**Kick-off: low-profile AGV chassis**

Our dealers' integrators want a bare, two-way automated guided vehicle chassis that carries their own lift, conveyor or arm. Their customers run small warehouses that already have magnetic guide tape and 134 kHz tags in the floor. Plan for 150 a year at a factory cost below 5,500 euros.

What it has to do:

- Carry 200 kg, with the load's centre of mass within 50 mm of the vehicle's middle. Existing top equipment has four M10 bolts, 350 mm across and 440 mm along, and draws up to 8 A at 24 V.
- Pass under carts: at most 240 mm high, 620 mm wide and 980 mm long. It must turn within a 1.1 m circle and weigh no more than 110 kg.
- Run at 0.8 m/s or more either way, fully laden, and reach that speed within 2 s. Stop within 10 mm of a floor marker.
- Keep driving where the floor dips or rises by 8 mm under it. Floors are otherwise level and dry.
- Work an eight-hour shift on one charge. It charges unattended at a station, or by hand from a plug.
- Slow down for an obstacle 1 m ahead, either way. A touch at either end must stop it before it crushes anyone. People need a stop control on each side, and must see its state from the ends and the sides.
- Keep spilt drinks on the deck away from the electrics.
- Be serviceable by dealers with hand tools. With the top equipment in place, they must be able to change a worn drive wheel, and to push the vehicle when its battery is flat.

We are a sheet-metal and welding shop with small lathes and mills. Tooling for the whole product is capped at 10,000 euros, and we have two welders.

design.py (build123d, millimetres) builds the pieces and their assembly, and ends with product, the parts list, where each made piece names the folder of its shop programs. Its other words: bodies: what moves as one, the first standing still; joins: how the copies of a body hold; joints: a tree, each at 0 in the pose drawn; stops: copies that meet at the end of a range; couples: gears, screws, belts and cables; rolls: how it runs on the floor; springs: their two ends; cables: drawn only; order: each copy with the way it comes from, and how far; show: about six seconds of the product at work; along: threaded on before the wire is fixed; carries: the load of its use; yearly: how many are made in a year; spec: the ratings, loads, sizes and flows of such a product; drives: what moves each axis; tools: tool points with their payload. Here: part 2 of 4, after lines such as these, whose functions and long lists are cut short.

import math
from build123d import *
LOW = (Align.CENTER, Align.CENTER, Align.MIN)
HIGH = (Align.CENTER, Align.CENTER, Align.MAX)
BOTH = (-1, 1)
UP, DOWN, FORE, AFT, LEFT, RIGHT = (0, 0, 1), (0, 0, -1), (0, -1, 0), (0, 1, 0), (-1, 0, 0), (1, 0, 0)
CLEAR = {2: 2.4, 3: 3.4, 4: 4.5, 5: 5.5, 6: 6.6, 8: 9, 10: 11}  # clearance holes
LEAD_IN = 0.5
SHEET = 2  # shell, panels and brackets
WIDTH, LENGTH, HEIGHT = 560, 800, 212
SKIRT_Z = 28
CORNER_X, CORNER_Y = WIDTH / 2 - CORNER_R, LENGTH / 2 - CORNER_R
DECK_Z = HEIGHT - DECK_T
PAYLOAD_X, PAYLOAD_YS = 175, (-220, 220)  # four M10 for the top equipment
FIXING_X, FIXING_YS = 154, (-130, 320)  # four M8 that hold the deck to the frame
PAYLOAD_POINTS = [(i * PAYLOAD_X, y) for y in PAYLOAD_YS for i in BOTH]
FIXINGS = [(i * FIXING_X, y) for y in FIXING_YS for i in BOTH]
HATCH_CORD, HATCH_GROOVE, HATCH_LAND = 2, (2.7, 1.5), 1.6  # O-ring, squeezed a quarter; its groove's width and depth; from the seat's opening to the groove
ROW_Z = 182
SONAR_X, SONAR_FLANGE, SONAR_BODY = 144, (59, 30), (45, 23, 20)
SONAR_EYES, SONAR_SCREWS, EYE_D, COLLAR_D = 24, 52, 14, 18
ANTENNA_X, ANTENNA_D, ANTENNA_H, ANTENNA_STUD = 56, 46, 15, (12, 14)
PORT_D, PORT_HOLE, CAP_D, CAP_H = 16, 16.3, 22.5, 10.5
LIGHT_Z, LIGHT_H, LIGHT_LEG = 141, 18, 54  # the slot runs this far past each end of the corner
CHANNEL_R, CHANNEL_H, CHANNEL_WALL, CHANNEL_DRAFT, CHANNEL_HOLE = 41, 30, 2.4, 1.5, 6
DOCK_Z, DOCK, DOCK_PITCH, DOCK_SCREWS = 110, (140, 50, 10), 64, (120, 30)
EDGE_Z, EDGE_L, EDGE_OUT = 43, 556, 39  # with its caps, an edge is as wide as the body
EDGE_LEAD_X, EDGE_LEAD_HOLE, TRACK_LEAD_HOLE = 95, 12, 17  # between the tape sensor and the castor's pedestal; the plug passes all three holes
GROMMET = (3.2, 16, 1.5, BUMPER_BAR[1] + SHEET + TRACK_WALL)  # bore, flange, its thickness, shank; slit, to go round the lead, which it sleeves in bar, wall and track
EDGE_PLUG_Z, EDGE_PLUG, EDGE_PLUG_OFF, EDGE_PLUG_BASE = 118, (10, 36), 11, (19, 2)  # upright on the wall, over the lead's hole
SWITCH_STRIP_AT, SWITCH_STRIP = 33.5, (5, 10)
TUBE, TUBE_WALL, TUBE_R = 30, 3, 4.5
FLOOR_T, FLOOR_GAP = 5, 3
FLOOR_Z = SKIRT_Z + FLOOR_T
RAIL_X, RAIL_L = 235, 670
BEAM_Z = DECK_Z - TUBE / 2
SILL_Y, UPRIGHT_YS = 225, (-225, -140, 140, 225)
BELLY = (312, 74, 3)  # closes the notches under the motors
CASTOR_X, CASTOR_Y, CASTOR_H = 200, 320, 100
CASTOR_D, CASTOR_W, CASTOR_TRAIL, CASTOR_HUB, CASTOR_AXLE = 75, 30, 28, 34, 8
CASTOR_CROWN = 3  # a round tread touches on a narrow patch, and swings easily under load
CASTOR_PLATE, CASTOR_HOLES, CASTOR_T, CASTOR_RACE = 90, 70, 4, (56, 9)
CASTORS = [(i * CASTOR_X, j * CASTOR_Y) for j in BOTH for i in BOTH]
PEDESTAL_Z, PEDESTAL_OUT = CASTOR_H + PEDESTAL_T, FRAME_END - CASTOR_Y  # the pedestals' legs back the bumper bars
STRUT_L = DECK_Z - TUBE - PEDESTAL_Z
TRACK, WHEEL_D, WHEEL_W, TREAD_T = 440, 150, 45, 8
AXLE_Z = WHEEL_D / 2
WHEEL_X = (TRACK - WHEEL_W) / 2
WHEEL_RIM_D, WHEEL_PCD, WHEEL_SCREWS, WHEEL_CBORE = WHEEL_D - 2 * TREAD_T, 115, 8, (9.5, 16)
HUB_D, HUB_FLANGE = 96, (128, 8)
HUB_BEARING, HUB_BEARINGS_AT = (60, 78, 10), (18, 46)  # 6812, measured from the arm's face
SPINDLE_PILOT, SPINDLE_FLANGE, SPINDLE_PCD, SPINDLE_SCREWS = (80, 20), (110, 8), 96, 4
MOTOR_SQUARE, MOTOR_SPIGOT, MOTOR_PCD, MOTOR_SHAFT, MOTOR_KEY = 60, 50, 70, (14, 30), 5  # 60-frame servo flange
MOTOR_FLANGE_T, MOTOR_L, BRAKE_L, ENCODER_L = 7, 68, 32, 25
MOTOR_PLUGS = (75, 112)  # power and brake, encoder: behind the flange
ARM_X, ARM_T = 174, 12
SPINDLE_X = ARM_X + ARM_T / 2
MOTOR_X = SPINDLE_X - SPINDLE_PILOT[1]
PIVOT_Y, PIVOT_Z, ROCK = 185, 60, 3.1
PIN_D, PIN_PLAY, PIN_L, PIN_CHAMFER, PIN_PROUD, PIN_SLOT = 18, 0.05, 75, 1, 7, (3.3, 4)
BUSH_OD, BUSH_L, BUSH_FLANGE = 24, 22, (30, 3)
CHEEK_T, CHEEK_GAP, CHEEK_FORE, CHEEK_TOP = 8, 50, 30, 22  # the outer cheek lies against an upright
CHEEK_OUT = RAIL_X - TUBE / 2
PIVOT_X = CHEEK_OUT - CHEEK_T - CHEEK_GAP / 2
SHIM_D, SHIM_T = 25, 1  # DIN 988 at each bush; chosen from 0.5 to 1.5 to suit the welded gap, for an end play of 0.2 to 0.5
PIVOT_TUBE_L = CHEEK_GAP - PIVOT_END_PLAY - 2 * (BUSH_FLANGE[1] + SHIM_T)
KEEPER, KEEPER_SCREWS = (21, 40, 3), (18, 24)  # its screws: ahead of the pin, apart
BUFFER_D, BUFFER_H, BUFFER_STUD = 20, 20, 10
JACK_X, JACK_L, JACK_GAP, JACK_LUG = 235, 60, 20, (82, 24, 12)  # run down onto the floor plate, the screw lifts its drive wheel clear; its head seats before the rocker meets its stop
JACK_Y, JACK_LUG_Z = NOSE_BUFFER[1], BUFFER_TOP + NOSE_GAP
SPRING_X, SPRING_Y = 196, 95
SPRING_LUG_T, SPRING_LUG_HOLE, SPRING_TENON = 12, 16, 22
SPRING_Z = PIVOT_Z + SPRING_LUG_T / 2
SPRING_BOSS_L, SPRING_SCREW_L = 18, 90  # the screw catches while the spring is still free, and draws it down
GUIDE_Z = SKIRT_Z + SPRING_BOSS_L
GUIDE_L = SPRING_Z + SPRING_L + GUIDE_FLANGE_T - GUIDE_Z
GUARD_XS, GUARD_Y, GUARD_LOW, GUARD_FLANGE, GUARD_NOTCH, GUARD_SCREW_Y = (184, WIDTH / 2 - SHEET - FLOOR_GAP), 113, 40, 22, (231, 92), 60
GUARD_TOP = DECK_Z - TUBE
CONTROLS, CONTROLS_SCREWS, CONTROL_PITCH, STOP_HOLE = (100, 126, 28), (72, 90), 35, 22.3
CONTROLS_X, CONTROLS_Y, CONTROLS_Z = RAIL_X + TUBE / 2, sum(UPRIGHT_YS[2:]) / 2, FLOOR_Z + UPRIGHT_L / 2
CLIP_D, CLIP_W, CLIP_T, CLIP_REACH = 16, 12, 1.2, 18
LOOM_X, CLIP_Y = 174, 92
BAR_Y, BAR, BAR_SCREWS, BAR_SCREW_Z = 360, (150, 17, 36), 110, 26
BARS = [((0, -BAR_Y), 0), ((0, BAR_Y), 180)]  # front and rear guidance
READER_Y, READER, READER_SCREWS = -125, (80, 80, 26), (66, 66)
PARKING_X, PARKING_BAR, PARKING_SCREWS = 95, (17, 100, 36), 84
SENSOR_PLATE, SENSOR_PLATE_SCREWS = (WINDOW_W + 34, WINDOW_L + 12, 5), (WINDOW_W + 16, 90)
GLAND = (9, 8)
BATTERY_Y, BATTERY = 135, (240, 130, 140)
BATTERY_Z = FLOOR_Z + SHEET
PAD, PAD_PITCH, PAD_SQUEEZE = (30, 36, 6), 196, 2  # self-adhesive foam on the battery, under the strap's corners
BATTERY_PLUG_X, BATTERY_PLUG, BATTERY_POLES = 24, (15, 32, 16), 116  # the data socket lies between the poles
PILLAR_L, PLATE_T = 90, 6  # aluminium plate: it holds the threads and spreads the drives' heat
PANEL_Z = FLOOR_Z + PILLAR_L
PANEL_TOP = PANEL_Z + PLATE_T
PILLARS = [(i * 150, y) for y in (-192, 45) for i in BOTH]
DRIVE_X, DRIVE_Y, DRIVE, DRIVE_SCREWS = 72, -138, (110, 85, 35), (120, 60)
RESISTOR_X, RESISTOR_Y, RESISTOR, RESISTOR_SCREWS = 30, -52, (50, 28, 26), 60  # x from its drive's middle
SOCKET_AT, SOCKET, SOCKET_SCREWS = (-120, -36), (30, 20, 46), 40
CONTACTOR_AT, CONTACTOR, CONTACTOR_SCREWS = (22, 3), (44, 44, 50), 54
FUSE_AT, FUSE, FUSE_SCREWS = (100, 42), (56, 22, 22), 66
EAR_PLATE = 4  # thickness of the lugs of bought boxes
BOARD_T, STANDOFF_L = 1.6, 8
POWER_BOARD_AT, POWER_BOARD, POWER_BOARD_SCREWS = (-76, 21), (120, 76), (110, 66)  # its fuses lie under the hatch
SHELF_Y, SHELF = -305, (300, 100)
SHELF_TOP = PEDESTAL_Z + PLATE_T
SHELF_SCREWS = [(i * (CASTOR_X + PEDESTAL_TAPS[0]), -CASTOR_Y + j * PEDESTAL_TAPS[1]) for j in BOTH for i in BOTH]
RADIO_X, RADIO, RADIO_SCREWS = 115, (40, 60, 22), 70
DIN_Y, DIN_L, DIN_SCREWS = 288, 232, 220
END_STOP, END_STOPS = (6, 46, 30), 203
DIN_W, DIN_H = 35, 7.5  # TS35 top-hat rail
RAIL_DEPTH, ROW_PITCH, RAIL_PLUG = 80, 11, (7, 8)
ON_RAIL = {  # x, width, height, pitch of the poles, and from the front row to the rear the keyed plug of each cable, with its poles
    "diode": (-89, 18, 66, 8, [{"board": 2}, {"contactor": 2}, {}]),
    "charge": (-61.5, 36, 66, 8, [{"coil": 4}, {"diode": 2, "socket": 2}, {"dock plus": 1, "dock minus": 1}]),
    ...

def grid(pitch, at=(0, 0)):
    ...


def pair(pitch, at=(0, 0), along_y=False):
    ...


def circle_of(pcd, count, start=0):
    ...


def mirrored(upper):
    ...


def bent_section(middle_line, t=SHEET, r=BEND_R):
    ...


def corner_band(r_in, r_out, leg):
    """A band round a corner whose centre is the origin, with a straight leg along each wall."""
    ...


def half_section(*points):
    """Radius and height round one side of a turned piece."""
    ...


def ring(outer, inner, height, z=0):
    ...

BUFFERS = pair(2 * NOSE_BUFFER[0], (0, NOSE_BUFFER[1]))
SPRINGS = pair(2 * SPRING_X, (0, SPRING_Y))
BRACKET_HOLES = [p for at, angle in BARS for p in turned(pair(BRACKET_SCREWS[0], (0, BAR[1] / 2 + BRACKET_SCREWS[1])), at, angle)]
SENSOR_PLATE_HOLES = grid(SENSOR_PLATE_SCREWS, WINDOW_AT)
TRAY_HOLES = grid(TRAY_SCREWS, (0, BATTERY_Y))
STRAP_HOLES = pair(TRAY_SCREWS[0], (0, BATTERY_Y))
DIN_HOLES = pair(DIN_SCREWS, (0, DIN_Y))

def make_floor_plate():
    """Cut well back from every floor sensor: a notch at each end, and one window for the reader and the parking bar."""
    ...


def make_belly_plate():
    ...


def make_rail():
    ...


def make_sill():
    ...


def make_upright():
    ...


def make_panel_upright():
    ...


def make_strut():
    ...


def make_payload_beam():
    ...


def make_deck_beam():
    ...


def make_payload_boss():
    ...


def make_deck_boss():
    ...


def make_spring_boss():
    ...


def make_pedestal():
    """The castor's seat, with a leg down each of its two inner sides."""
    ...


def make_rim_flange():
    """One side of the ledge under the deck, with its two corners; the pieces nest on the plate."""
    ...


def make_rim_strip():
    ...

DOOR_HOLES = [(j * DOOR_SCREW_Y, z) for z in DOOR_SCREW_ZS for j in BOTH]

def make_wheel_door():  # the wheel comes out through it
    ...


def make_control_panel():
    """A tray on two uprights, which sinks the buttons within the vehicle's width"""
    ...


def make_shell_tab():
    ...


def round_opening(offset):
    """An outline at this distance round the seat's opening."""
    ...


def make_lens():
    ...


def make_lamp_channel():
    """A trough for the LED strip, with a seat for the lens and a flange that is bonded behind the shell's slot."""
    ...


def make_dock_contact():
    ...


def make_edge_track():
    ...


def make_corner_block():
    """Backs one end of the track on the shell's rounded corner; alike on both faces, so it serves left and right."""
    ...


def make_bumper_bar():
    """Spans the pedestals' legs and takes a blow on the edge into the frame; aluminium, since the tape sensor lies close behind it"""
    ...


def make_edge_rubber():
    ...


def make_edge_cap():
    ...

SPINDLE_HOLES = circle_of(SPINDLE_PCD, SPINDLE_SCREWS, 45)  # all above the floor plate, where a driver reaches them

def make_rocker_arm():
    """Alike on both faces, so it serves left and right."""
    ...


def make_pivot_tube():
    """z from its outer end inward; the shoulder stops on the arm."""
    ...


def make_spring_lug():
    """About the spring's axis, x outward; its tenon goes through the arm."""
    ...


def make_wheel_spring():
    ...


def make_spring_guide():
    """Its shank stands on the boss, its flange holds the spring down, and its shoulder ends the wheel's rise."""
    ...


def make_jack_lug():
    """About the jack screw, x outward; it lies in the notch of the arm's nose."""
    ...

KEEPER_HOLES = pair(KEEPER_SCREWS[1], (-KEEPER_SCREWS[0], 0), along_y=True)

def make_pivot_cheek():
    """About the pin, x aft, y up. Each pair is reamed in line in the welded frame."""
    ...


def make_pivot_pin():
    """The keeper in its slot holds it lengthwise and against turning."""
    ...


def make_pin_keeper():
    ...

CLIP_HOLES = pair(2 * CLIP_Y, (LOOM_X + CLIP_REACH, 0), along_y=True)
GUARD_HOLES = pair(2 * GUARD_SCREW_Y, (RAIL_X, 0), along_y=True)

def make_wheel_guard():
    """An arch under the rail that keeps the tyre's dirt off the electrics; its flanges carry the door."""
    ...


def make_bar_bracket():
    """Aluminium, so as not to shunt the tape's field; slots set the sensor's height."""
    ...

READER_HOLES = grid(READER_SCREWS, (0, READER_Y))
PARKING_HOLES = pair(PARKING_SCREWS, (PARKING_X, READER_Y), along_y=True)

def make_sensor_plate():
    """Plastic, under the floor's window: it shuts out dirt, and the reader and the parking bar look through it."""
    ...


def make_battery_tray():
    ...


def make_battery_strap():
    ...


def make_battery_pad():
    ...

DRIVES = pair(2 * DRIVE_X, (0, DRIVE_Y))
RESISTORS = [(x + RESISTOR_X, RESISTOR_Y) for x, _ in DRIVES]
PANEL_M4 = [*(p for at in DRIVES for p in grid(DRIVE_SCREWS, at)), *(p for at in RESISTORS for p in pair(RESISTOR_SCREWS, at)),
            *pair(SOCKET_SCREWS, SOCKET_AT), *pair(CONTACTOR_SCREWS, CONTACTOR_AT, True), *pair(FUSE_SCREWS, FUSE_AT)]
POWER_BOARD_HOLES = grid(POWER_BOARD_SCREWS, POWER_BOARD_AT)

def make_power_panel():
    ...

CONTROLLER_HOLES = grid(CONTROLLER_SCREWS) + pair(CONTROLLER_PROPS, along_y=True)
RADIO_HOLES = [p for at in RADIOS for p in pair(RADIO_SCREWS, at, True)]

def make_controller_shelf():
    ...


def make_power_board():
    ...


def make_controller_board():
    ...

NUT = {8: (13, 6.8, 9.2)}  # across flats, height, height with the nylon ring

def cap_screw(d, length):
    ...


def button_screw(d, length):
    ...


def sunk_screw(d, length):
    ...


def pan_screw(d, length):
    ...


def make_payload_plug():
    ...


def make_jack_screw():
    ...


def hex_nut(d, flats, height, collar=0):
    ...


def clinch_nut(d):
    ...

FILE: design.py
def standoff(d, flats, length, depth):
    with BuildPart() as part:
        with BuildSketch():
            RegularPolygon(flats / 2, 6, major_radius=False)
        extrude(amount=length)
        Cylinder(d / 2, 6, align=HIGH)
        with Locations((0, 0, length)):
            Cylinder(d / 2, depth, align=HIGH, mode=Mode.SUBTRACT)
    return part.part


def make_bush():
    (flange, t), r, low = BUSH_FLANGE, BUSH_OD / 2, BUSH_FLANGE[1] - BUSH_L
    with BuildPart() as bush:
        revolve(half_section((PIN_D / 2, low), (r - 0.4, low), (r, low + 0.4), (r, 0), (flange / 2, 0), (flange / 2, t), (PIN_D / 2 + 0.4, t), (PIN_D / 2, t - 0.4)), Axis.Z)
    return bush.part


def make_buffer():
    with BuildPart() as buffer:
        Cylinder(BUFFER_D / 2, BUFFER_H, align=LOW)
        Cylinder(6 / 2, BUFFER_STUD, align=HIGH)
    return buffer.part


def make_grommet():
    (bore, flange, t, shank), r = GROMMET, EDGE_LEAD_HOLE / 2
    with BuildPart() as grommet:
        revolve(half_section((bore / 2, -shank), (r - 1, -shank), (r, 1 - shank), (r, 0), (flange / 2, 0), (flange / 2, t), (bore / 2, t)), Axis.Z)
    return grommet.part


def make_hatch_seal():
    """Stretched round the inner wall of its groove"""
    path = round_opening(HATCH_LAND + HATCH_CORD / 2).wire()
    with BuildPart() as seal:
        with BuildSketch(Plane(path @ 0, z_dir=path % 0)):
            Circle(HATCH_CORD / 2)
        sweep(path=path)
    return seal.part


def make_edge_coupling():
    """An M8 plug and socket in a holder that is stuck to the wall: z out from the wall, y along the lead."""
    (d, length), (base, t) = EDGE_PLUG, EDGE_PLUG_BASE
    with BuildPart() as coupling:
        with BuildSketch():
            RectangleRounded(base, base, 2)
        extrude(amount=t)
        Box(d / 2, d, EDGE_PLUG_OFF, align=LOW)
        with Locations(Location((0, 0, EDGE_PLUG_OFF), (90, 0, 0))):
            Cylinder(d / 2, length)
    return coupling.part


def make_loom_clip():
    r = CLIP_D / 2
    with BuildPart() as clip:
        with BuildSketch(Plane.XZ):
            with Locations((0, r + CLIP_T)):
                Circle(r + CLIP_T)
            Rectangle(CLIP_REACH + 6, 2 * CLIP_T, align=Align.MIN)
            with Locations((0, r + CLIP_T)):
                Circle(r, mode=Mode.SUBTRACT)
        extrude(amount=CLIP_W / 2, both=True)
        with Locations((CLIP_REACH, 0)):
            Hole(CLEAR[5] / 2)
    return clip.part


LUG_REACH, LUG_RISE = 27, 2.8


def make_ring_terminal():
    with BuildPart() as terminal:
        with BuildSketch():
            Circle(7.5)
            Rectangle(14, 4.8, align=(Align.MIN, Align.CENTER))
            Circle(4.2, mode=Mode.SUBTRACT)
        extrude(amount=1)
        with BuildSketch(Plane.YZ.offset(13)):
            with Locations((0, LUG_RISE)):
                Circle(3.3)
        extrude(amount=LUG_REACH - 13)
    return terminal.part


# ---------------------------------------------------------------- bought: castor, with the wheel trailing at +y

CASTOR_AXIS = Location((0, CASTOR_TRAIL, CASTOR_D / 2 - CASTOR_H), (0, 90, 0))
CROWN_Z = -CASTOR_T - CASTOR_RACE[1]


def make_castor_plate():
    race, height = CASTOR_RACE
    under = CROWN_Z - CASTOR_T - 0.1
    with BuildPart() as plate:
        with BuildSketch():
            RectangleRounded(CASTOR_PLATE, CASTOR_PLATE, 8)
            with GridLocations(CASTOR_HOLES, CASTOR_HOLES, 2, 2):
                Circle(CLEAR[8] / 2, mode=Mode.SUBTRACT)
        extrude(amount=-CASTOR_T)
        upper = -CASTOR_T - height / 2 + 0.05
        revolve(half_section((0, -CASTOR_T), (0.4 * race, -CASTOR_T), (0.46 * race, upper), (6, upper), (6, under), (9, under), (7, under - 3), (0, under - 3)), Axis.Z)  # upper race, king pin
    return plate.part


def make_castor_fork():
    race, height = CASTOR_RACE
    axle_z, leg = CASTOR_D / 2 - CASTOR_H, (CASTOR_HUB + CASTOR_T) / 2
    with BuildPart() as fork:
        crown = CROWN_Z - CASTOR_T / 2
        extrude(Plane.XZ * bent_section([(-leg, -CASTOR_H), (-leg, crown), (leg, crown), (leg, -CASTOR_H)], CASTOR_T, CASTOR_T), amount=CASTOR_D, both=True)
        with BuildSketch(Plane.YZ) as side:
            Polygon((-race / 2, CROWN_Z), (-race / 2, CROWN_Z - height), (CASTOR_TRAIL - 8, axle_z - 12), (CASTOR_TRAIL + 13, axle_z - 12), (race / 2, CROWN_Z), align=None)
            fillet(side.vertices().group_by(Axis.Y)[0], 9)
        extrude(amount=CASTOR_D, both=True, mode=Mode.INTERSECT)
        with Locations((0, 0, CROWN_Z)):
            Cone(race / 2, 0.46 * race, height / 2, align=LOW)  # lower race
            Cylinder(6.1, 2 * height, mode=Mode.SUBTRACT)
        with Locations(CASTOR_AXIS):
            Cylinder(CASTOR_AXLE / 2, CASTOR_HUB + 2 * CASTOR_T)
        for i in BOTH:
            with BuildSketch(Plane((i * (CASTOR_HUB / 2 + CASTOR_T), CASTOR_TRAIL, axle_z), z_dir=(i, 0, 0))):
                RegularPolygon(6.5, 6, major_radius=False)
            extrude(amount=5.2)
    return fork.part


def make_castor_wheel():
    r, w, hub = CASTOR_D / 2, CASTOR_W / 2, CASTOR_HUB / 2 - 0.2
    with BuildPart() as wheel:
        with BuildSketch(Plane.XZ) as section:
            with BuildLine():
                Polyline(*mirrored([(CASTOR_AXLE / 2 + 0.05, hub), (12, hub), (13, w - 6), (r - 11, w - 6), (r - 9, w), (r - CASTOR_CROWN, w)][::-1]))
                ThreePointArc((r - CASTOR_CROWN, -w), (r, 0), (r - CASTOR_CROWN, w))
            make_face()
            fillet(section.vertices().group_by(Axis.X)[-1], 3)
        revolve(axis=Axis.Z)
    return wheel.part


# ---------------------------------------------------------------- bought: hub reducer and its wheel, z outward from the arm's face

HUB_Z = WHEEL_X - SPINDLE_X
SPINDLE_END = HUB_BEARINGS_AT[1] + HUB_BEARING[2]
SEAL = (68, 82, 6)
COUPLING = (26, 30)
MOTOR_HOLES = circle_of(MOTOR_PCD, 4, 45)


def make_reducer_spindle():
    pilot, back = SPINDLE_PILOT[0] / 2 - 0.02, -SPINDLE_PILOT[1]
    (flange, t), journal, seat = SPINDLE_FLANGE, HUB_BEARING[0] / 2, HUB_BEARINGS_AT[0]
    room, room_end = COUPLING[0] / 2 + 1, back + 5 + COUPLING[1] + 0.2
    outside = [(pilot - 1, back), (pilot, back + 1), (pilot, 0), (flange / 2, 0), (flange / 2, t), (SEAL[0] / 2, t), (SEAL[0] / 2, seat - 1), (journal + 2, seat - 1), (journal + 2, seat), (journal, seat), (journal, SPINDLE_END)]
    inside = [(6.1, SPINDLE_END), (6.1, room_end), (room, room_end), (room, back + 4), (MOTOR_SPIGOT / 2, back + 4), (MOTOR_SPIGOT / 2, back + LEAD_IN), (MOTOR_SPIGOT / 2 + LEAD_IN, back)]
    with BuildPart() as spindle:
        revolve(half_section(*outside, *inside), Axis.Z)
        with Locations(*SPINDLE_HOLES):
            Cylinder(6 / 2, t, align=LOW, mode=Mode.SUBTRACT)
        with Locations(*[(x, y, back) for x, y in MOTOR_HOLES]):
            Cylinder(5 / 2, 12, align=LOW, mode=Mode.SUBTRACT)
        with Locations(Plane((COUPLING[0] / 2 - 3, 0, back + 6), z_dir=AFT)):  # a key reaches the collar's screw from above
            Cylinder(1.8, pilot, align=LOW, mode=Mode.SUBTRACT)
    return spindle.part


def make_reducer_hub():
    """The housing, with the ring gear between its bearings, turns with the wheel."""
    (flange, t), r, bore, end = HUB_FLANGE, HUB_D / 2 - 0.03, HUB_BEARING[1] / 2, HUB_Z + WHEEL_W
    gear = (HUB_BEARINGS_AT[0] + HUB_BEARING[2], HUB_BEARINGS_AT[1])
    outside = [(flange / 2, HUB_Z - t), (flange / 2, HUB_Z), (r, HUB_Z), (r, end - 1), (r - 1, end), (0, end)]
    inside = [(0, SPINDLE_END + 1.5), (bore, SPINDLE_END + 1.5), (bore, gear[1]), (bore - 2.5, gear[1]), (bore - 2.5, gear[0]), (bore, gear[0]), (bore, HUB_Z - t + SEAL[2]), (SEAL[1] / 2, HUB_Z - t + SEAL[2]), (SEAL[1] / 2, HUB_Z - t)]
    with BuildPart() as hub:
        revolve(half_section(*outside, *inside), Axis.Z)
        with Locations(*[(x, y, HUB_Z) for x, y in circle_of(WHEEL_PCD, WHEEL_SCREWS)]):
            Cylinder(5 / 2, t, align=HIGH, mode=Mode.SUBTRACT)
    return hub.part


def make_reducer_sun():
    start = 5 - SPINDLE_PILOT[1]
    with BuildPart() as sun:
        with Locations((0, 0, start)):
            Cylinder(COUPLING[0] / 2, COUPLING[1], align=LOW)
            Cylinder(6, SPINDLE_END + 1 - start, align=LOW)
        with BuildSketch(Plane.XY.offset(start)):
            Circle(MOTOR_SHAFT[0] / 2)
            Rectangle(MOTOR_KEY, MOTOR_SHAFT[0] / 2 + 2.3, align=(Align.CENTER, Align.MIN))
        extrude(amount=MOTOR_SHAFT[1] - 4, mode=Mode.SUBTRACT)
    return sun.part


def make_wheel_rim():
    r, bore = WHEEL_RIM_D / 2, HUB_D / 2
    with BuildPart() as rim:
        revolve(half_section((bore, LEAD_IN), (bore + LEAD_IN, 0), (r, 0), (r, WHEEL_W), (bore + LEAD_IN, WHEEL_W), (bore, WHEEL_W - LEAD_IN)), Axis.Z)
        with Locations(*[(x, y, WHEEL_W) for x, y in circle_of(WHEEL_PCD, WHEEL_SCREWS)]):
            CounterBoreHole(CLEAR[5] / 2, WHEEL_CBORE[0] / 2, WHEEL_CBORE[1], WHEEL_W)
    return rim.part


def make_tread():
    """Polyurethane, slightly crowned; the wheel's maker casts it on the blasted and primed rim."""
    r, shoulder = WHEEL_RIM_D / 2, WHEEL_D / 2 - 0.8
    with BuildPart() as tread:
        with BuildSketch(Plane.XZ) as section:
            with BuildLine():
                Polyline((shoulder, 0), (r, 0), (r, WHEEL_W), (shoulder, WHEEL_W))
                ThreePointArc((shoulder, WHEEL_W), (WHEEL_D / 2, WHEEL_W / 2), (shoulder, 0))
            make_face()
            fillet(section.vertices().group_by(Axis.X)[-1], 3)
        revolve(axis=Axis.Z)
    return tread.part


def make_bearing_inner():
    bore, outer, width = HUB_BEARING
    return ring((bore + outer) / 2 - 0.05, bore, width)


def make_bearing_outer():
    bore, outer, width = HUB_BEARING
    return ring(outer, (bore + outer) / 2 + 0.05, width)


def make_hub_seal():
    (bore, outer, width), lip = SEAL, SEAL[0] / 2 + 0.02
    with BuildPart() as seal:
        revolve(half_section((lip, 0), (outer / 2, 0), (outer / 2, width), (outer / 2 - 1.5, width), (outer / 2 - 1.5, 1.5), (bore / 2 + 2, 1.5), (bore / 2 + 2, width - 1), (lip, width - 1)), Axis.Z)
    return seal.part


# ---------------------------------------------------------------- bought: servo motor, z outward from its flange, plugs at -x

STATOR = (52, 29, 44)
STATOR_Z = -MOTOR_FLANGE_T - 5
MOTOR_PLUG_OUT = MOTOR_SQUARE / 2 + 12


def motor_section():
    with BuildSketch() as section:
        RectangleRounded(MOTOR_SQUARE, MOTOR_SQUARE, 4)
        with Locations(*grid((MOTOR_SQUARE, MOTOR_SQUARE))):  # room for the flange screws
            RectangleRounded(20, 20, 4.5, mode=Mode.SUBTRACT)
    return section.sketch


def make_motor_housing():
    with BuildPart() as housing:
        extrude(motor_section(), amount=-MOTOR_L)
        with BuildSketch():
            RectangleRounded(MOTOR_SQUARE, MOTOR_SQUARE, 5)
            with Locations(*MOTOR_HOLES):
                Circle(CLEAR[5] / 2, mode=Mode.SUBTRACT)
        extrude(amount=-MOTOR_FLANGE_T)
        Cylinder(MOTOR_SPIGOT / 2 - 0.02, 3, align=LOW)
        with Locations((0, 0, STATOR_Z + 2)):
            Cylinder(STATOR[0] / 2, STATOR[2] + 4, align=HIGH, mode=Mode.SUBTRACT)
        Hole(MOTOR_SHAFT[0] / 2 + 0.03)
    return housing.part


def make_motor_stator():
    return ring(*STATOR, STATOR_Z - STATOR[2])


def make_motor_rotor():
    r, tail = MOTOR_SHAFT[0] / 2 - 0.01, -MOTOR_L - BRAKE_L
    with BuildPart() as rotor:
        with Locations((0, 0, tail - 8)):
            Cylinder(r, MOTOR_SHAFT[1] - tail + 8, align=LOW)
            Cylinder(16, 1.5, align=LOW)  # code disc
        with Locations((0, 0, STATOR_Z + 1.9)):
            Cylinder(STATOR[1] / 2 - 0.5, STATOR[2] + 3.8, align=HIGH)  # magnets
        with Locations((0, 0, -MOTOR_L - 1)):
            Cylinder(21, 4, align=HIGH)  # brake disc
        with Locations((0, r, MOTOR_SHAFT[1] - 2)):
            Box(MOTOR_KEY - 0.04, 4, 20, align=HIGH)
    return rotor.part


def motor_section_with_plug(start, length, plug_at, room):
    with BuildPart() as part:
        extrude(Plane.XY.offset(-start) * motor_section(), amount=-length)
        with Locations((0, 0, -start)):
            Cylinder(room[0] / 2, room[1], align=HIGH, mode=Mode.SUBTRACT)
        with Locations((-MOTOR_SQUARE / 2, 0, -plug_at)):
            Box(MOTOR_PLUG_OUT - MOTOR_SQUARE / 2, 16, 13, align=(Align.MAX, Align.CENTER, Align.CENTER))
        with Locations((0, 0, -start)):
            Cylinder(MOTOR_SHAFT[0] / 2 + 0.5, room[2], align=HIGH, mode=Mode.SUBTRACT)
    return part.part


def make_motor_brake():
    return motor_section_with_plug(MOTOR_L, BRAKE_L, MOTOR_PLUGS[0], (44, 5.2, BRAKE_L))


def make_motor_encoder():
    return motor_section_with_plug(MOTOR_L + BRAKE_L, ENCODER_L, MOTOR_PLUGS[1], (40, 12, 1))


# ---------------------------------------------------------------- bought: on the end walls and control panels, z outward

SONAR_FACE, SONAR_PLUG = (44, 23, 1.5), (12, 6, 6)
SONAR_PINS = grid((38, 17))


def make_sonar_housing():
    with BuildPart() as housing:
        with BuildSketch():
            RectangleRounded(*SONAR_FLANGE, 5)
            with Locations(*pair(SONAR_SCREWS)):
                Circle(CLEAR[2] / 2, mode=Mode.SUBTRACT)
        extrude(amount=SHEET)
        with BuildSketch():
            RectangleRounded(SONAR_BODY[0], SONAR_BODY[1], 2)
        extrude(amount=-SONAR_BODY[2])
        with Locations((0, 0, -SONAR_BODY[2])):
            Box(*SONAR_PLUG, align=HIGH)
        with Locations(*[(x, y, SHEET) for x, y in pair(SONAR_EYES)]):
            Cylinder(COLLAR_D / 2, 5, align=LOW)
            Cylinder(EYE_D / 2, 5, align=LOW, mode=Mode.SUBTRACT)
        with Locations(*[(x, y, SHEET) for x, y in SONAR_PINS]):
            Cylinder(1.4, SONAR_FACE[2] + 0.6, align=LOW)
    return housing.part


def make_sonar_face():
    with BuildPart() as face:
        with BuildSketch(Plane.XY.offset(SHEET)):
            RectangleRounded(SONAR_FACE[0], SONAR_FACE[1], 2)
            with Locations(*pair(SONAR_EYES)):
                Circle(COLLAR_D / 2 + 0.02, mode=Mode.SUBTRACT)
            with Locations(*SONAR_PINS):
                Circle(1.42, mode=Mode.SUBTRACT)
        extrude(amount=SONAR_FACE[2])
    return face.part


def make_sonar_transducer():
    r = EYE_D / 2 - 0.02
    with BuildPart() as eye:
        revolve(half_section((0, 0), (r, 0), (r, 4.6), (r - 1.2, 4.6), (r - 1.2, 3.6), (3.5, 3.6), (0, 2.2)), Axis.Z)
    return eye.part


def make_antenna():
    with BuildPart() as antenna:
        Cylinder(ANTENNA_D / 2, ANTENNA_H, align=LOW)
        fillet(antenna.edges().group_by(Axis.Z)[-1], 1.5)
        Cylinder(ANTENNA_STUD[0] / 2, ANTENNA_STUD[1], align=HIGH)
    return antenna.part


PORT_FRONT, PORT_BACK = 9, 12


def socket_shell(insert):
    """M16 x 1, with a flange behind the wall; insert: how far the insulator stands forward in it."""
    r = PORT_D / 2
    return half_section((0, -PORT_BACK), (r, -PORT_BACK), (r, -SHEET - 2.5), (9.5, -SHEET - 2.5), (9.5, -SHEET), (r, -SHEET), (r, PORT_FRONT), (6.6, PORT_FRONT), (6.6, insert), (0, insert))


def make_service_socket():
    """GX16, five pins: RS232 and CAN."""
    with BuildPart() as socket:
        revolve(socket_shell(0), Axis.Z)
        with Locations(*circle_of(7.6, 5, 90)):
            Cylinder(0.75, PORT_FRONT - 2, align=LOW)
    return socket.part


def make_charge_socket():
    """Two sunk sleeves carry the current; the plug bridges two small ones, which stops the drives"""
    with BuildPart() as socket:
        revolve(socket_shell(PORT_FRONT - 1), Axis.Z)
        for r, places in ((1.3, pair(6)), (0.6, pair(7, along_y=True))):
            with Locations(*places):
                Cylinder(r, PORT_FRONT, align=LOW, mode=Mode.SUBTRACT)
    return socket.part


def make_port_cap():
    r = CAP_D / 2
    with BuildPart() as cap:
        Cylinder(r, CAP_H, align=LOW)
        fillet(cap.edges().group_by(Axis.Z)[-1], 1.2)
        with BuildSketch(Plane.XY.offset(CAP_H - 3)):  # pull tab
            with Locations((-r, 0)):
                Circle(3)
        extrude(amount=2)
        strap = bent_section([(r - 2, 1), (r + 6, 1), (r + 6, CAP_H - 2), (r - 2, CAP_H - 2)], 1.6, 2.5)
        extrude(Plane.XZ * strap, amount=4, both=True)
        Cylinder(PORT_D / 2 - 0.25, PORT_FRONT, align=LOW, mode=Mode.SUBTRACT)  # stretched over the thread
        Cylinder(10.5, 2.2, align=LOW, mode=Mode.SUBTRACT)
    return cap.part


STOP_COLLAR, STOP_RISE, STOP_TRAVEL, STOP_DEEP, STOP_BLOCK = (29.5, 8), 28, 5, 47, (20, 38)  # short heads, flush with the side wall


def make_stop_body():
    with BuildPart() as body:
        Cylinder(STOP_COLLAR[0] / 2, STOP_COLLAR[1], align=LOW)
        fillet(body.edges().group_by(Axis.Z)[-1], 1.2)
        Cylinder(11, 13, align=HIGH)
        with Locations((0, 0, STOP_COLLAR[1])):
            Cylinder(9.15, STOP_TRAVEL + 3, align=HIGH, mode=Mode.SUBTRACT)
    return body.part


def make_stop_head():
    with BuildPart() as head:
        with Locations((0, 0, STOP_RISE)):
            Cylinder(15, STOP_RISE - STOP_COLLAR[1] - STOP_TRAVEL - 1, align=HIGH)
        fillet(head.edges().group_by(Axis.Z)[-1], 7)
        with Locations((0, 0, STOP_COLLAR[1] - 3)):
            Cylinder(9, 2 * STOP_TRAVEL, align=LOW)
    return head.part


def make_stop_contacts():
    with BuildPart() as contacts:
        with Locations((0, 0, -13)):
            Box(STOP_COLLAR[0], STOP_COLLAR[0], 6, align=HIGH)
        with Locations(*[(x, y, -19) for x, y in pair(STOP_BLOCK[0] / 2)]):
            Box(STOP_BLOCK[0] / 2 - 0.3, STOP_BLOCK[1], STOP_DEEP - 19, align=HIGH)
    return contacts.part


RELEASE_DEEP, RELEASE_KEY = (13, 22), (20, 16, 2.4)  # its short contact block ends before the rocker's pin


def make_release_knob():
    """The lock's barrel with its key in, in the same body as a stop button"""
    face, (width, height, t) = STOP_COLLAR[1] + 1, RELEASE_KEY
    with BuildPart() as knob:
        with Locations((0, 0, face)):
            Cylinder(9, STOP_TRAVEL + 3.9, align=HIGH)
        with BuildSketch(Plane.YZ):
            with Locations((0, face)):
                Rectangle(0.4 * width, height / 2, align=(Align.CENTER, Align.MIN))
            with Locations((0, face + height)):
                RectangleRounded(width, height - 3, 4, align=(Align.CENTER, Align.MAX))
            with Locations((0, face + height - 4)):
                Circle(2, mode=Mode.SUBTRACT)
        extrude(amount=t / 2, both=True)
    return knob.part


def make_release_contacts():
    with BuildPart() as contacts:
        with Locations((0, 0, -RELEASE_DEEP[0])):
            Box(STOP_COLLAR[0], STOP_COLLAR[0], RELEASE_DEEP[1] - RELEASE_DEEP[0], align=HIGH)
    return contacts.part


BUTTON_DEEP, BUTTON_TRAVEL = 26, 2.5


def make_button_body():
    r = PORT_D / 2
    with BuildPart() as body:
        revolve(half_section((0, -BUTTON_DEEP), (r - 1, -BUTTON_DEEP), (r - 1, -15), (r, -15), (r, 0), (9, 0), (9, 1.2), (8.2, 2), (6.1, 2), (6.1, -0.5 - BUTTON_TRAVEL), (0, -0.5 - BUTTON_TRAVEL)), Axis.Z)
    return body.part


def make_button():
    with BuildPart() as button:
        with Locations((0, 0, -0.5)):
            Cylinder(6, 2.8, align=LOW)
    return button.part


def make_led_strip():
    back = CHANNEL_R + CHANNEL_WALL + 0.1
    with BuildPart() as strip:
        extrude(corner_band(back, back + 2.5, LIGHT_LEG - 8), amount=5, both=True)
    return strip.part


def make_switch_strip():
    with BuildPart() as strip:
        with Locations((0, SWITCH_STRIP_AT, 0)):
            Box(EDGE_L - 0.4, *SWITCH_STRIP)
    return strip.part


# ---------------------------------------------------------------- bought: sensors, supply and control


def make_tape_sensor():
    with BuildPart() as bar:
        with BuildSketch():
            RectangleRounded(BAR[0], BAR[1], 2)
        extrude(amount=BAR[2])
        Cylinder(GLAND[0] / 2, BAR[2] + GLAND[1], align=LOW)
        with BuildSketch(Plane.XZ.offset(-BAR[1] / 2)):
            with Locations(*pair(BAR_SCREWS, (0, BAR_SCREW_Z))):
                Circle(4 / 2)
        extrude(amount=9, mode=Mode.SUBTRACT)
    return bar.part


def make_parking_sensor():
    with BuildPart() as bar:
        with BuildSketch():
            RectangleRounded(PARKING_BAR[0], PARKING_BAR[1], 2)
        extrude(amount=PARKING_BAR[2])
        Cylinder(GLAND[0] / 2, PARKING_BAR[2] + GLAND[1], align=LOW)
        with Locations(*pair(PARKING_SCREWS, along_y=True)):
            Cylinder(4 / 2, 9, align=LOW, mode=Mode.SUBTRACT)
    return bar.part


READER_GLAND_Z = 17


def make_rfid_reader():
    with BuildPart() as reader:
        with BuildSketch():
            RectangleRounded(READER[0], READER[1], 6)
        extrude(amount=READER[2])
        with BuildSketch(Plane.YZ.offset(-READER[0] / 2)):
            with Locations((0, READER_GLAND_Z)):
                Circle(GLAND[0] / 2)
        extrude(amount=-GLAND[1])
        with Locations(*grid(READER_SCREWS)):
            Cylinder(4 / 2, 9, align=LOW, mode=Mode.SUBTRACT)
    return reader.part


BATTERY_SOCKETS = [(BATTERY_PLUG_X + k * BATTERY_POLES / 2, BATTERY_PLUG[1] / 2 - BATTERY[1] / 2 + 4, BATTERY[2]) for k in (1, -1, 0)]  # plus, minus, data
PLUG_NOSE = (10, 14, 12)


def make_battery():
    with BuildPart() as battery:
        Box(*BATTERY, align=LOW)
        fillet(battery.edges(), 4)
        with Locations(*[(x, y, BATTERY[2] - 30) for x, y in pair(BATTERY[0])]):  # hand grips
            Box(24, 80, 22, mode=Mode.SUBTRACT)
        with Locations(*BATTERY_SOCKETS):
            Box(*PLUG_NOSE, align=HIGH, mode=Mode.SUBTRACT)
    return battery.part


def make_battery_plug():
    with BuildPart() as plug:
        with BuildSketch():
            RectangleRounded(BATTERY_PLUG[0], BATTERY_PLUG[1], 3)
        extrude(amount=BATTERY_PLUG[2])
        Box(PLUG_NOSE[0] + 0.04, PLUG_NOSE[1] + 0.04, PLUG_NOSE[2], align=HIGH)  # its sprung contacts grip
    return plug.part


def lugged_box(size, holes, plugs=(), slots=()):
    """A case on a base with screw lugs. plugs and slots: middle and size of each block added or cut."""
    reach = [max(size[k], 2 * max(abs(p[k]) for p in holes) + 10) for k in (0, 1)]
    with BuildPart() as box:
        with BuildSketch():
            RectangleRounded(*reach, 3)
            with Locations(*holes):
                Circle(CLEAR[4] / 2, mode=Mode.SUBTRACT)
        extrude(amount=EAR_PLATE)
        with BuildSketch():
            RectangleRounded(size[0], size[1], 3)
        extrude(amount=size[2])
        for blocks, mode in ((plugs, Mode.ADD), (slots, Mode.SUBTRACT)):
            for at, block in blocks:
                with Locations(at):
                    Box(*block, mode=mode)
    return box.part


PLUG_OUT, DRIVE_PLUG_Z, DRIVE_SUPPLY_Y = 8, 21, 34
DRIVE_PLUGS = {"CAN": -36, "encoder": -12, "motor": 12}
STUD_Z, STUD_PITCH, COIL_Z = 41, 18, 46


def make_servo_drive():
    y, top = DRIVE[1] / 2, DRIVE[2]
    side = [((x, -y, DRIVE_PLUG_Z), (16, 2 * PLUG_OUT, 11)) for x in DRIVE_PLUGS.values()]
    fins = [((x, -10, top), (4, 54, 8)) for x in range(-44, 45, 8)]
    chopper = ((RESISTOR_X, y, DRIVE_PLUG_Z), (12, 2 * PLUG_OUT, 9))
    return lugged_box(DRIVE, grid(DRIVE_SCREWS), [*side, chopper, ((0, DRIVE_SUPPLY_Y, top), (14, 10, 2 * PLUG_OUT))], fins)

def make_braking_resistor():
    fins = [((0, y, RESISTOR[2]), (RESISTOR[0], 2, 5)) for y in (-8, -4, 0, 4, 8)]
    return lugged_box(RESISTOR, pair(RESISTOR_SCREWS), [((0, -RESISTOR[1] / 2, DRIVE_PLUG_Z), (12, PLUG_OUT, 9))], fins)


def make_contactor():
    x = CONTACTOR[0] / 2
    studs = [((-x, j * STUD_PITCH / 2, STUD_Z), (2 * PLUG_OUT, 12, 12)) for j in BOTH]
    return lugged_box(CONTACTOR, pair(CONTACTOR_SCREWS, along_y=True), [*studs, ((x, 0, COIL_Z), (PLUG_OUT, 10, 7))])


FUSE_STUDS = 36


def make_main_fuse():
    return lugged_box(FUSE, pair(FUSE_SCREWS), [((x, y, FUSE[2]), (12, 12, PLUG_OUT)) for x, y in pair(FUSE_STUDS)])


def make_payload_socket():
    """The two large contacts bear all that the branch's fuse lets through."""
    supply = [((10, y, SOCKET[2]), (5, 5, 16)) for y in (-4, 4)]
    signals = [((x, y, SOCKET[2]), (3, 3, 16)) for x in range(-12, 5, 4) for y in (-3, 3)]
    return lugged_box(SOCKET, pair(SOCKET_SCREWS), slots=supply + signals)


RADIO_PLUG_X, RADIO_PLUG_Z = 12, 14


def make_radio():
    return lugged_box(RADIO, pair(RADIO_SCREWS, along_y=True), [((RADIO_PLUG_X, -RADIO[1] / 2, RADIO_PLUG_Z), (8, 2 * PLUG_OUT, 8)), ((0, 0, RADIO[2]), (8, 14, PLUG_OUT))])


MAIN_SWITCH, MAIN_NECK = (48, 48, 48), 8


def make_main_switch():
    """Behind the control panel, whose outer face is z = 0; its neck takes the nut."""
    with BuildPart() as switch:
        with BuildSketch(Plane.XY.offset(-SHEET)):
            RectangleRounded(MAIN_SWITCH[0], MAIN_SWITCH[1], 4)
        extrude(amount=-MAIN_SWITCH[2])
        with Locations(*[(x, y, -SHEET - MAIN_SWITCH[2]) for x, y in pair(STUD_PITCH)]):
            Box(12, 12, PLUG_OUT, align=HIGH)
        with Locations((0, 0, MAIN_NECK)):
            Cylinder(11, MAIN_NECK + SHEET, align=HIGH)
            Cylinder(5.05, 12, align=HIGH, mode=Mode.SUBTRACT)
        Cylinder(8.1, 4, align=HIGH, mode=Mode.SUBTRACT)
    return switch.part


def make_main_knob():
    with BuildPart() as knob:
        Cylinder(10.5, 6, align=LOW)
        Cylinder(5, 11, align=HIGH)
        with Locations((0, 0, -MAIN_NECK - 0.1)):
            Cylinder(8, 3, align=HIGH)  # contact cam
        with BuildSketch():
            SlotOverall(21, 8, rotation=90)
        extrude(amount=STOP_RISE - MAIN_NECK)
    return knob.part


def make_din_rail():
    w, web = DIN_W / 2, 13
    with BuildPart() as rail:
        section = bent_section([(-w, DIN_H - 0.5), (-web, DIN_H - 0.5), (-web, 0.5), (web, 0.5), (web, DIN_H - 0.5), (w, DIN_H - 0.5)], 1, 0.8)
        extrude(Plane.YZ * section, amount=DIN_L / 2, both=True)
        with Locations(*pair(DIN_SCREWS)):
            Hole(CLEAR[5] / 2)
    return rail.part


def rail_lips():
    with BuildSketch() as lips:
        with Locations((0, DIN_H)):
            Rectangle(DIN_W, 1, align=(Align.CENTER, Align.MAX))
            Rectangle(DIN_W - 4, DIN_H, align=(Align.CENTER, Align.MAX))
    return lips.sketch


def make_end_stop():
    width, depth, height = END_STOP
    with BuildPart() as stop:
        with BuildSketch(Plane.YZ):
            Polygon((-depth / 2, 4), (depth / 2, 4), (depth / 3, height), (-depth / 3, height), align=None)
            add(rail_lips(), mode=Mode.SUBTRACT)
        extrude(amount=width / 2, both=True)
        with Locations((0, 0, height)):  # a screwdriver in this slot frees its claws
            Box(width - 2, 3, 8, align=HIGH, mode=Mode.SUBTRACT)
    return stop.part


def rail_plugs(name):
    """Each plug's middle on the case, and its width."""
    *_, pitch, rows = ON_RAIL[name]
    plugs = {}
    for k, row in enumerate(rows):
        x = -pitch * sum(row.values()) / 2
        for plug, poles in row.items():
            plugs[plug] = (x + pitch * poles / 2, ROW_PITCH * (k - (len(rows) - 1) / 2), pitch * poles)
            x += pitch * poles
    return plugs


def rail_device(name):
    """A case whose foot clips round the rail's lips, with its plugs on top."""
    _, width, height, *_ = ON_RAIL[name]
    with BuildPart() as device:
        with BuildSketch(Plane.YZ):
            d, step = RAIL_DEPTH / 2, 0.3 * RAIL_DEPTH
            Polygon((-d, 4), (d, 4), (d, height - 8), (step, height - 8), (step, height), (-step, height), (-step, height - 8), (-d, height - 8), align=None)
            add(rail_lips(), mode=Mode.SUBTRACT)
        extrude(amount=width / 2, both=True)
        for x, y, across in rail_plugs(name).values():
            with Locations((x, y, height)):
                Box(across - 0.5, *RAIL_PLUG, align=LOW)
    return device.part


# ---------------------------------------------------------------- places

MODULES = [Rot(0, 0, 180), Rot(0, 0, 0)]  # left, right
ENDS = [Rot(0, 0, 0), Rot(0, 0, 180)]  # front, rear; sonars, lamps and edge are repeated at the rear
CORNER_TURNS = (180, 270, 90, 0)
FRONT_WALL = Plane.XZ.offset(LENGTH / 2).location
WALLS = [end * FRONT_WALL for end in ENDS]
REAR_WALL = WALLS[1]
OVER = Rot(180, 0, 0)
CORNERS = [Location((x, y, LIGHT_Z), angle) for (x, y), angle in zip(grid((2 * CORNER_X, 2 * CORNER_Y)), CORNER_TURNS)]
EDGES = [Location((0, -LENGTH / 2, EDGE_Z), 180), Location((0, LENGTH / 2, EDGE_Z), (0, 180, 0))]  # both with their leads on the right
SONARS = [wall * Pos(i * SONAR_X, ROW_Z) for wall in WALLS for i in BOTH]
PANELS = [module * Plane.YZ.shift_origin((0, CONTROLS_Y, CONTROLS_Z)).offset(CONTROLS_X + SHEET).location for module in MODULES]  # front left, rear right
SENSORS = [Location((*at, SKIRT_Z), angle) for at, angle in BARS]
POWER_BOARD_Z, CONTROLLER_Z = PANEL_TOP + STANDOFF_L, SHELF_TOP + STANDOFF_L


def on(places, z, frame=Location(), turn=Location()):
    return [frame * Pos(x, y, z) * turn for x, y in places]


def axles(x):
    return [module * Plane.YZ.shift_origin((0, 0, AXLE_Z)).offset(x).location for module in MODULES]


def across(x, t, y=PIVOT_Y, z=PIVOT_Z):
    """A plate t thick on each side, with its middle at x; its own x points aft on both."""
    return [Plane.YZ.shift_origin((0, y, z)).offset(i * x - t / 2).location for i in BOTH]


def pivots(x):
    """z outward, x aft."""
    return [Plane((i * x, PIVOT_Y, PIVOT_Z), x_dir=AFT, z_dir=(i, 0, 0)).location for i in BOTH]


def handed(x, y, z, t):
    """A level plate t thick on each side; the left one is turned over."""
    return [Location((-x, y, z + t), (0, 180, 0)), Pos(x, y, z)]


AXLES = axles(SPINDLE_X)
MOTORS = [place * Rot(0, 0, angle) for place, angle in zip(axles(MOTOR_X), (180, 0))]  # both with their plugs forward
STOPS = [panel * Pos(0, CONTROL_PITCH) for panel in PANELS]
POWER, RESET = PANELS
MAIN, RELEASE = (panel * Pos(0, -CONTROL_PITCH) for panel in PANELS)
CHARGE = REAR_WALL * Pos(0, ROW_Z)
SERVICE = FRONT_WALL * Pos(0, ROW_Z)
DOCK_STUDS = pair(DOCK_PITCH, (0, DOCK_Z))

if __name__ == "__main__":
    sill, upright, rail, payload_beam, deck_beam = make_sill(), make_upright(), make_rail(), make_payload_beam(), make_deck_beam()
    pedestal, strut, payload_boss, deck_boss, tab = make_pedestal(), make_strut(), make_payload_boss(), make_deck_boss(), make_shell_tab()
    castor_plate, castor_fork, castor_wheel = make_castor_plate(), make_castor_fork(), make_castor_wheel()
    arm, tube, spring_lug, lug, cheek = make_rocker_arm(), make_pivot_tube(), make_spring_lug(), make_jack_lug(), make_pivot_cheek()
    spring, guide, spring_boss, shim, jack = make_wheel_spring(), make_spring_guide(), make_spring_boss(), ring(SHIM_D, PIN_D, SHIM_T), make_jack_screw()
    bush, pin, keeper, buffer, clip = make_bush(), make_pivot_pin(), make_pin_keeper(), make_buffer(), make_loom_clip()
    guard, door, controls, panel_upright = make_wheel_guard(), make_wheel_door(), make_control_panel(), make_panel_upright()
    rim, rim_strip, resistor = make_rim_flange(), make_rim_strip(), make_braking_resistor()
    spindle, hub, sun, seal = make_reducer_spindle(), make_reducer_hub(), make_reducer_sun(), make_hub_seal()
    inner, outer, wheel_rim, tread = make_bearing_inner(), make_bearing_outer(), make_wheel_rim(), make_tread()
    housing, stator, rotor, brake, encoder = make_motor_housing(), make_motor_stator(), make_motor_rotor(), make_motor_brake(), make_motor_encoder()
    bar, bracket, drive, radio = make_tape_sensor(), make_bar_bracket(), make_servo_drive(), make_radio()
    lens, channel, leds = make_lens(), make_lamp_channel(), make_led_strip()
    sonar, sonar_face, eye, antenna = make_sonar_housing(), make_sonar_face(), make_sonar_transducer(), make_antenna()
    track, rubber, strip, edge_cap, bumper_bar = make_edge_track(), make_edge_rubber(), make_switch_strip(), make_edge_cap(), make_bumper_bar()
    corner_block = make_corner_block()
    stop_body, stop_head, stop_contacts, stop_nut = make_stop_body(), make_stop_head(), make_stop_contacts(), ring(29, 22, 6)
    contact, terminal, plug, clinch, grommet = make_dock_contact(), make_ring_terminal(), make_payload_plug(), clinch_nut(5), make_grommet()
    dock_clinch, coupling, end_stop, pad = clinch_nut(4), make_edge_coupling(), make_end_stop(), make_battery_pad()
    button_body, button, button_nut, port_nut, port_cap = make_button_body(), make_button(), hex_nut(PORT_D, 18, 3), hex_nut(PORT_D, 18, 2), make_port_cap()
    m8_lock, m8_nut, antenna_nut = hex_nut(8, *NUT[8]), hex_nut(8, *NUT[8][:2]), hex_nut(12, 17, 4)
    pillar, board_post = standoff(5, 8, PILLAR_L, 10), standoff(3, 5.5, STANDOFF_L, 6)
    m4x8, m4x10, m4x12, m5x8, m5x10, m5x12 = (cap_screw(*size) for size in ((4, 8), (4, 10), (4, 12), (5, 8), (5, 10), (5, 12)))
    m5x16, m5x35, m6x20, m8x20, spring_screw = (cap_screw(*size) for size in ((5, 16), (5, 35), (6, 20), (8, 20), (8, SPRING_SCREW_L)))
    b5x8, b5x10, b5x16 = button_screw(5, 8), button_screw(5, 10), button_screw(5, 16)
    s3x8, s4x12, s4x14, s5x10, s8x20 = (sunk_screw(*size) for size in ((3, 8), (4, 12), (4, 14), (5, 10), (8, 20)))
    p2x5, p3x6 = pan_screw(2, 5), pan_screw(3, 6)
    castor_holes = [p for at in CASTORS for p in grid((CASTOR_HOLES, CASTOR_HOLES), at)]
    controller_holes = [(x, SHELF_Y + y) for x, y in CONTROLLER_HOLES]
    shelf = Pos(0, SHELF_Y)
    battery_at, battery_plug = Pos(0, BATTERY_Y, BATTERY_Z), make_battery_plug()

    assembly = Compound(children=[
        Pos(0, 0, SKIRT_Z) * make_floor_plate(),  # Floor plate-1
        Pos(0, 0, SKIRT_Z - BELLY[2]) * make_belly_plate(),  # Belly plate-1
        *[Location((x, y, CASTOR_H), angle) * pedestal for (x, y), angle in zip(CASTORS, CORNER_TURNS)],  # Pedestal
        *[Pos(0, j * SILL_Y, FLOOR_Z + TUBE / 2) * sill for j in BOTH],  # Sill
        *[module * Location((RAIL_X, y, CONTROLS_Z), (0, 90, 0)) * upright for module in MODULES for y in UPRIGHT_YS[:2]],  # Upright
        *[module * Location((RAIL_X, y, CONTROLS_Z), (0, 90, turn)) * panel_upright for module in MODULES for y, turn in zip(UPRIGHT_YS[2:], (0, 180))],  # Panel upright
        *[Location((x, y, PEDESTAL_Z + STRUT_L / 2), (0, 90, 0)) * strut for x, y in grid((2 * RAIL_X, 2 * CASTOR_Y))],  # Strut
        *[Location((i * RAIL_X, 0, BEAM_Z), 90) * OVER * rail for i in BOTH],  # Rail
        *[at * cheek for k in BOTH for at in across(PIVOT_X + k * (CHEEK_GAP + CHEEK_T) / 2, CHEEK_T)],  # Pivot cheek
        *[Pos(0, y, BEAM_Z) * payload_beam for y in PAYLOAD_YS],  # Payload beam
        *[Pos(0, y, BEAM_Z) * deck_beam for y in FIXING_YS],  # Deck beam
        *[at * payload_boss for at in on(PAYLOAD_POINTS, DECK_Z - TUBE)],  # Payload boss
        *[at * deck_boss for at in on(FIXINGS, DECK_Z - TUBE)],  # Deck boss
        *[at * spring_boss for at in on(SPRINGS, SKIRT_Z)],  # Spring boss

        *[at * castor_plate for at in on(CASTORS, CASTOR_H)],  # Castor plate
        *[at * castor_fork for at in on(CASTORS, CASTOR_H)],  # Castor fork
        *[at * CASTOR_AXIS * castor_wheel for at in on(CASTORS, CASTOR_H)],  # Castor wheel
        *[at * m8x20 for at in on(castor_holes, CASTOR_H - CASTOR_T, turn=OVER)],  # Castor bolt
        *[at * m8_lock for at in on(castor_holes, PEDESTAL_Z)],  # Castor nut

        *[at * arm for at in across(ARM_X, ARM_T, 0, AXLE_Z)],  # Rocker arm
        *[at * OVER * tube for at in pivots(PIVOT_X + PIVOT_TUBE_L / 2)],  # Pivot tube
        *[at * spring_lug for at in handed(SPRING_X, SPRING_Y, SPRING_Z - SPRING_LUG_T, SPRING_LUG_T)],  # Spring lug
        *[at * lug for at in handed(JACK_X, JACK_Y, JACK_LUG_Z, JACK_LUG[2])],  # Jack lug
        *[at * jack for at in on(pair(2 * JACK_X, (0, JACK_Y)), FLOOR_Z + JACK_GAP + JACK_L)],  # Jack screw
        *[at * turn * Pos(0, 0, PIVOT_TUBE_L / 2) * bush for at in pivots(PIVOT_X) for turn in (OVER, Location())],  # Bush
        *[at * turn * Pos(0, 0, CHEEK_GAP / 2 - SHIM_T) * shim for at in pivots(PIVOT_X) for turn in (OVER, Location())],  # Pivot shim
        *[at * pin for at in pivots(CHEEK_OUT + PIN_PROUD - PIN_L)],  # Pivot pin
        *[at * keeper for at in pivots(CHEEK_OUT)],  # Pin keeper
        *[at * m5x10 for pivot in pivots(CHEEK_OUT) for at in on(KEEPER_HOLES, KEEPER[2], pivot)],  # Keeper screw
        *[at * buffer for at in on(BUFFERS, FLOOR_Z)],  # Buffer
        *[at * spring for at in on(SPRINGS, SPRING_Z)],  # Wheel spring
        *[at * guide for at in on(SPRINGS, GUIDE_Z)],  # Spring guide
        *[at * spring_screw for at in on(SPRINGS, GUIDE_Z + GUIDE_L)],  # Spring screw
        *[at * spindle for at in AXLES],  # Reducer spindle
        *[at * hub for at in AXLES],  # Reducer hub
        *[at * Pos(0, 0, SPINDLE_PILOT[1]) * sun for at in MOTORS],  # Reducer sun shaft
        *[at * Pos(0, 0, z) * inner for at in AXLES for z in HUB_BEARINGS_AT],  # Hub bearing inner ring
        *[at * Pos(0, 0, z) * outer for at in AXLES for z in HUB_BEARINGS_AT],  # Hub bearing outer ring
        *[at * Pos(0, 0, HUB_Z - HUB_FLANGE[1]) * seal for at in AXLES],  # Hub seal
        *[at * m6x20 for axle in axles(SPINDLE_X - ARM_T) for at in on(SPINDLE_HOLES, 0, axle, OVER)],  # Spindle screw
        *[at * housing for at in MOTORS],  # Motor housing
        *[at * stator for at in MOTORS],  # Motor stator
        *[at * rotor for at in MOTORS],  # Motor rotor
        *[at * brake for at in MOTORS],  # Motor brake
        *[at * encoder for at in MOTORS],  # Motor encoder
        *[at * m5x16 for motor in MOTORS for at in on(MOTOR_HOLES, -MOTOR_FLANGE_T, motor, OVER)],  # Motor screw
        *[at * wheel_rim for at in axles(WHEEL_X)],  # Wheel rim
        *[at * tread for at in axles(WHEEL_X)],  # Tread
        *[at * m5x35 for axle in axles(WHEEL_X) for at in on(circle_of(WHEEL_PCD, WHEEL_SCREWS), WHEEL_W - WHEEL_CBORE[1], axle)],  # Wheel screw
        *[module * guard for module in MODULES],  # Wheel guard
        *[at * m5x8 for module in MODULES for at in on(GUARD_HOLES, GUARD_TOP - SHEET, module, OVER)],  # Guard screw
        *[at * clinch for module in MODULES for at in on(CLIP_HOLES, GUARD_TOP, module) + on(DOOR_HOLES, GUARD_XS[1] - SHEET, module * Plane.YZ.location, OVER)],  # Guard nut
        *[module * Pos(LOOM_X, j * CLIP_Y, GUARD_TOP - SHEET) * OVER * clip for module in MODULES for j in BOTH],  # Loom clip
        *[at * b5x8 for module in MODULES for at in on(CLIP_HOLES, GUARD_TOP - SHEET - 2 * CLIP_T, module, OVER)],  # Clip screw
        *[module * Plane.YZ.offset(GUARD_XS[1]).location * door for module in MODULES],  # Wheel door
        *[at * b5x8 for module in MODULES for at in on(DOOR_HOLES, GUARD_XS[1] + SHEET, module * Plane.YZ.location)],  # Door screw

        *[at * bar for at in SENSORS],  # Tape sensor
        *[at * Pos(0, BAR[1] / 2, FLOOR_T) * bracket for at in SENSORS],  # Bar bracket
        *[at * Location((x, BAR[1] / 2 + SHEET, BAR_SCREW_Z), (-90, 0, 0)) * m4x8 for at in SENSORS for x, _ in pair(BAR_SCREWS)],  # Sensor screw
        Pos(0, READER_Y, SKIRT_Z) * make_rfid_reader(),  # RFID reader-1
        Pos(PARKING_X, READER_Y, SKIRT_Z) * make_parking_sensor(),  # Parking sensor-1
        Pos(0, 0, SKIRT_Z - SENSOR_PLATE[2]) * make_sensor_plate(),  # Sensor plate-1
        *[at * s4x12 for at in on(READER_HOLES + PARKING_HOLES, SKIRT_Z - SENSOR_PLATE[2], turn=OVER)],  # Reader screw
        *[at * s5x10 for at in on(SENSOR_PLATE_HOLES, SKIRT_Z - SENSOR_PLATE[2], turn=OVER)],  # Sensor plate screw
        *[at * m5x8 for at in on(BRACKET_HOLES + TRAY_HOLES, FLOOR_Z + SHEET) + on(DIN_HOLES, FLOOR_Z + 1)],  # Floor screw

        Pos(0, DIN_Y, FLOOR_Z) * make_din_rail(),  # DIN rail-1
        Pos(ON_RAIL["diode"][0], DIN_Y, FLOOR_Z) * rail_device("diode"),  # Charge diode-1
        Pos(ON_RAIL["charge"][0], DIN_Y, FLOOR_Z) * rail_device("charge"),  # Charge contactor-1
        Pos(ON_RAIL["converter"][0], DIN_Y, FLOOR_Z) * rail_device("converter"),  # Converter-1
        Pos(ON_RAIL["terminals"][0], DIN_Y, FLOOR_Z) * rail_device("terminals"),  # Terminal strip-1
        Pos(ON_RAIL["safety"][0], DIN_Y, FLOOR_Z) * rail_device("safety"),  # Safety relay-1
        *[at * end_stop for at in on(pair(END_STOPS, (0, DIN_Y)), FLOOR_Z)],  # End stop

        *[at * pillar for at in on(PILLARS, FLOOR_Z)],  # Pillar
        Pos(0, 0, PANEL_Z) * make_power_panel(),  # Power panel-1
        *[at * drive for at in on(DRIVES, PANEL_TOP)],  # Servo drive
        Pos(*CONTACTOR_AT, PANEL_TOP) * make_contactor(),  # Drive contactor-1
        Pos(*FUSE_AT, PANEL_TOP) * make_main_fuse(),  # Main fuse-1
        Pos(*SOCKET_AT, PANEL_TOP) * make_payload_socket(),  # Payload socket-1
        *[at * resistor for at in on(RESISTORS, PANEL_TOP)],  # Braking resistor
        *[at * m4x10 for at in on(PANEL_M4, PANEL_TOP + EAR_PLATE)],  # Panel screw
        *[at * m5x12 for at in on(PILLARS, PANEL_TOP)],  # Pillar screw
        Pos(*POWER_BOARD_AT, POWER_BOARD_Z) * make_power_board(),  # Power board-1
        Pos(0, SHELF_Y, PEDESTAL_Z) * make_controller_shelf(),  # Controller shelf-1
        Pos(0, SHELF_Y, CONTROLLER_Z) * make_controller_board(),  # Controller board-1
        *[at * board_post for at in on(POWER_BOARD_HOLES, PANEL_TOP) + on(controller_holes, SHELF_TOP)],  # Standoff
        *[at * p3x6 for at in on(POWER_BOARD_HOLES, POWER_BOARD_Z + BOARD_T) + on(controller_holes, CONTROLLER_Z + BOARD_T)],  # Board screw
        shelf * Pos(-RADIO_X, 0, SHELF_TOP) * radio,  # WiFi radio-1
        shelf * Pos(RADIO_X, 0, SHELF_TOP) * radio,  # Call radio-1
        *[at * m4x10 for at in on(RADIO_HOLES, SHELF_TOP + EAR_PLATE, shelf)],  # Radio screw
        *[at * m4x12 for at in on(SHELF_SCREWS, SHELF_TOP)],  # Shelf screw

        Pos(0, BATTERY_Y, FLOOR_Z) * make_battery_tray(),  # Battery tray-1
        battery_at * make_battery(),  # Battery-1
        battery_at * Pos(BATTERY_SOCKETS[0]) * battery_plug,  # Plus plug-1
        battery_at * Pos(BATTERY_SOCKETS[1]) * battery_plug,  # Minus plug-1
        battery_at * Pos(BATTERY_SOCKETS[2]) * battery_plug,  # Data plug-1
        battery_at * make_battery_strap(),  # Battery strap-1
        *[at * pad for at in on(pair(PAD_PITCH), BATTERY[2], battery_at)],  # Battery pad
        *[at * m5x10 for at in on(STRAP_HOLES, BATTERY_Z + SHEET)],  # Strap screw
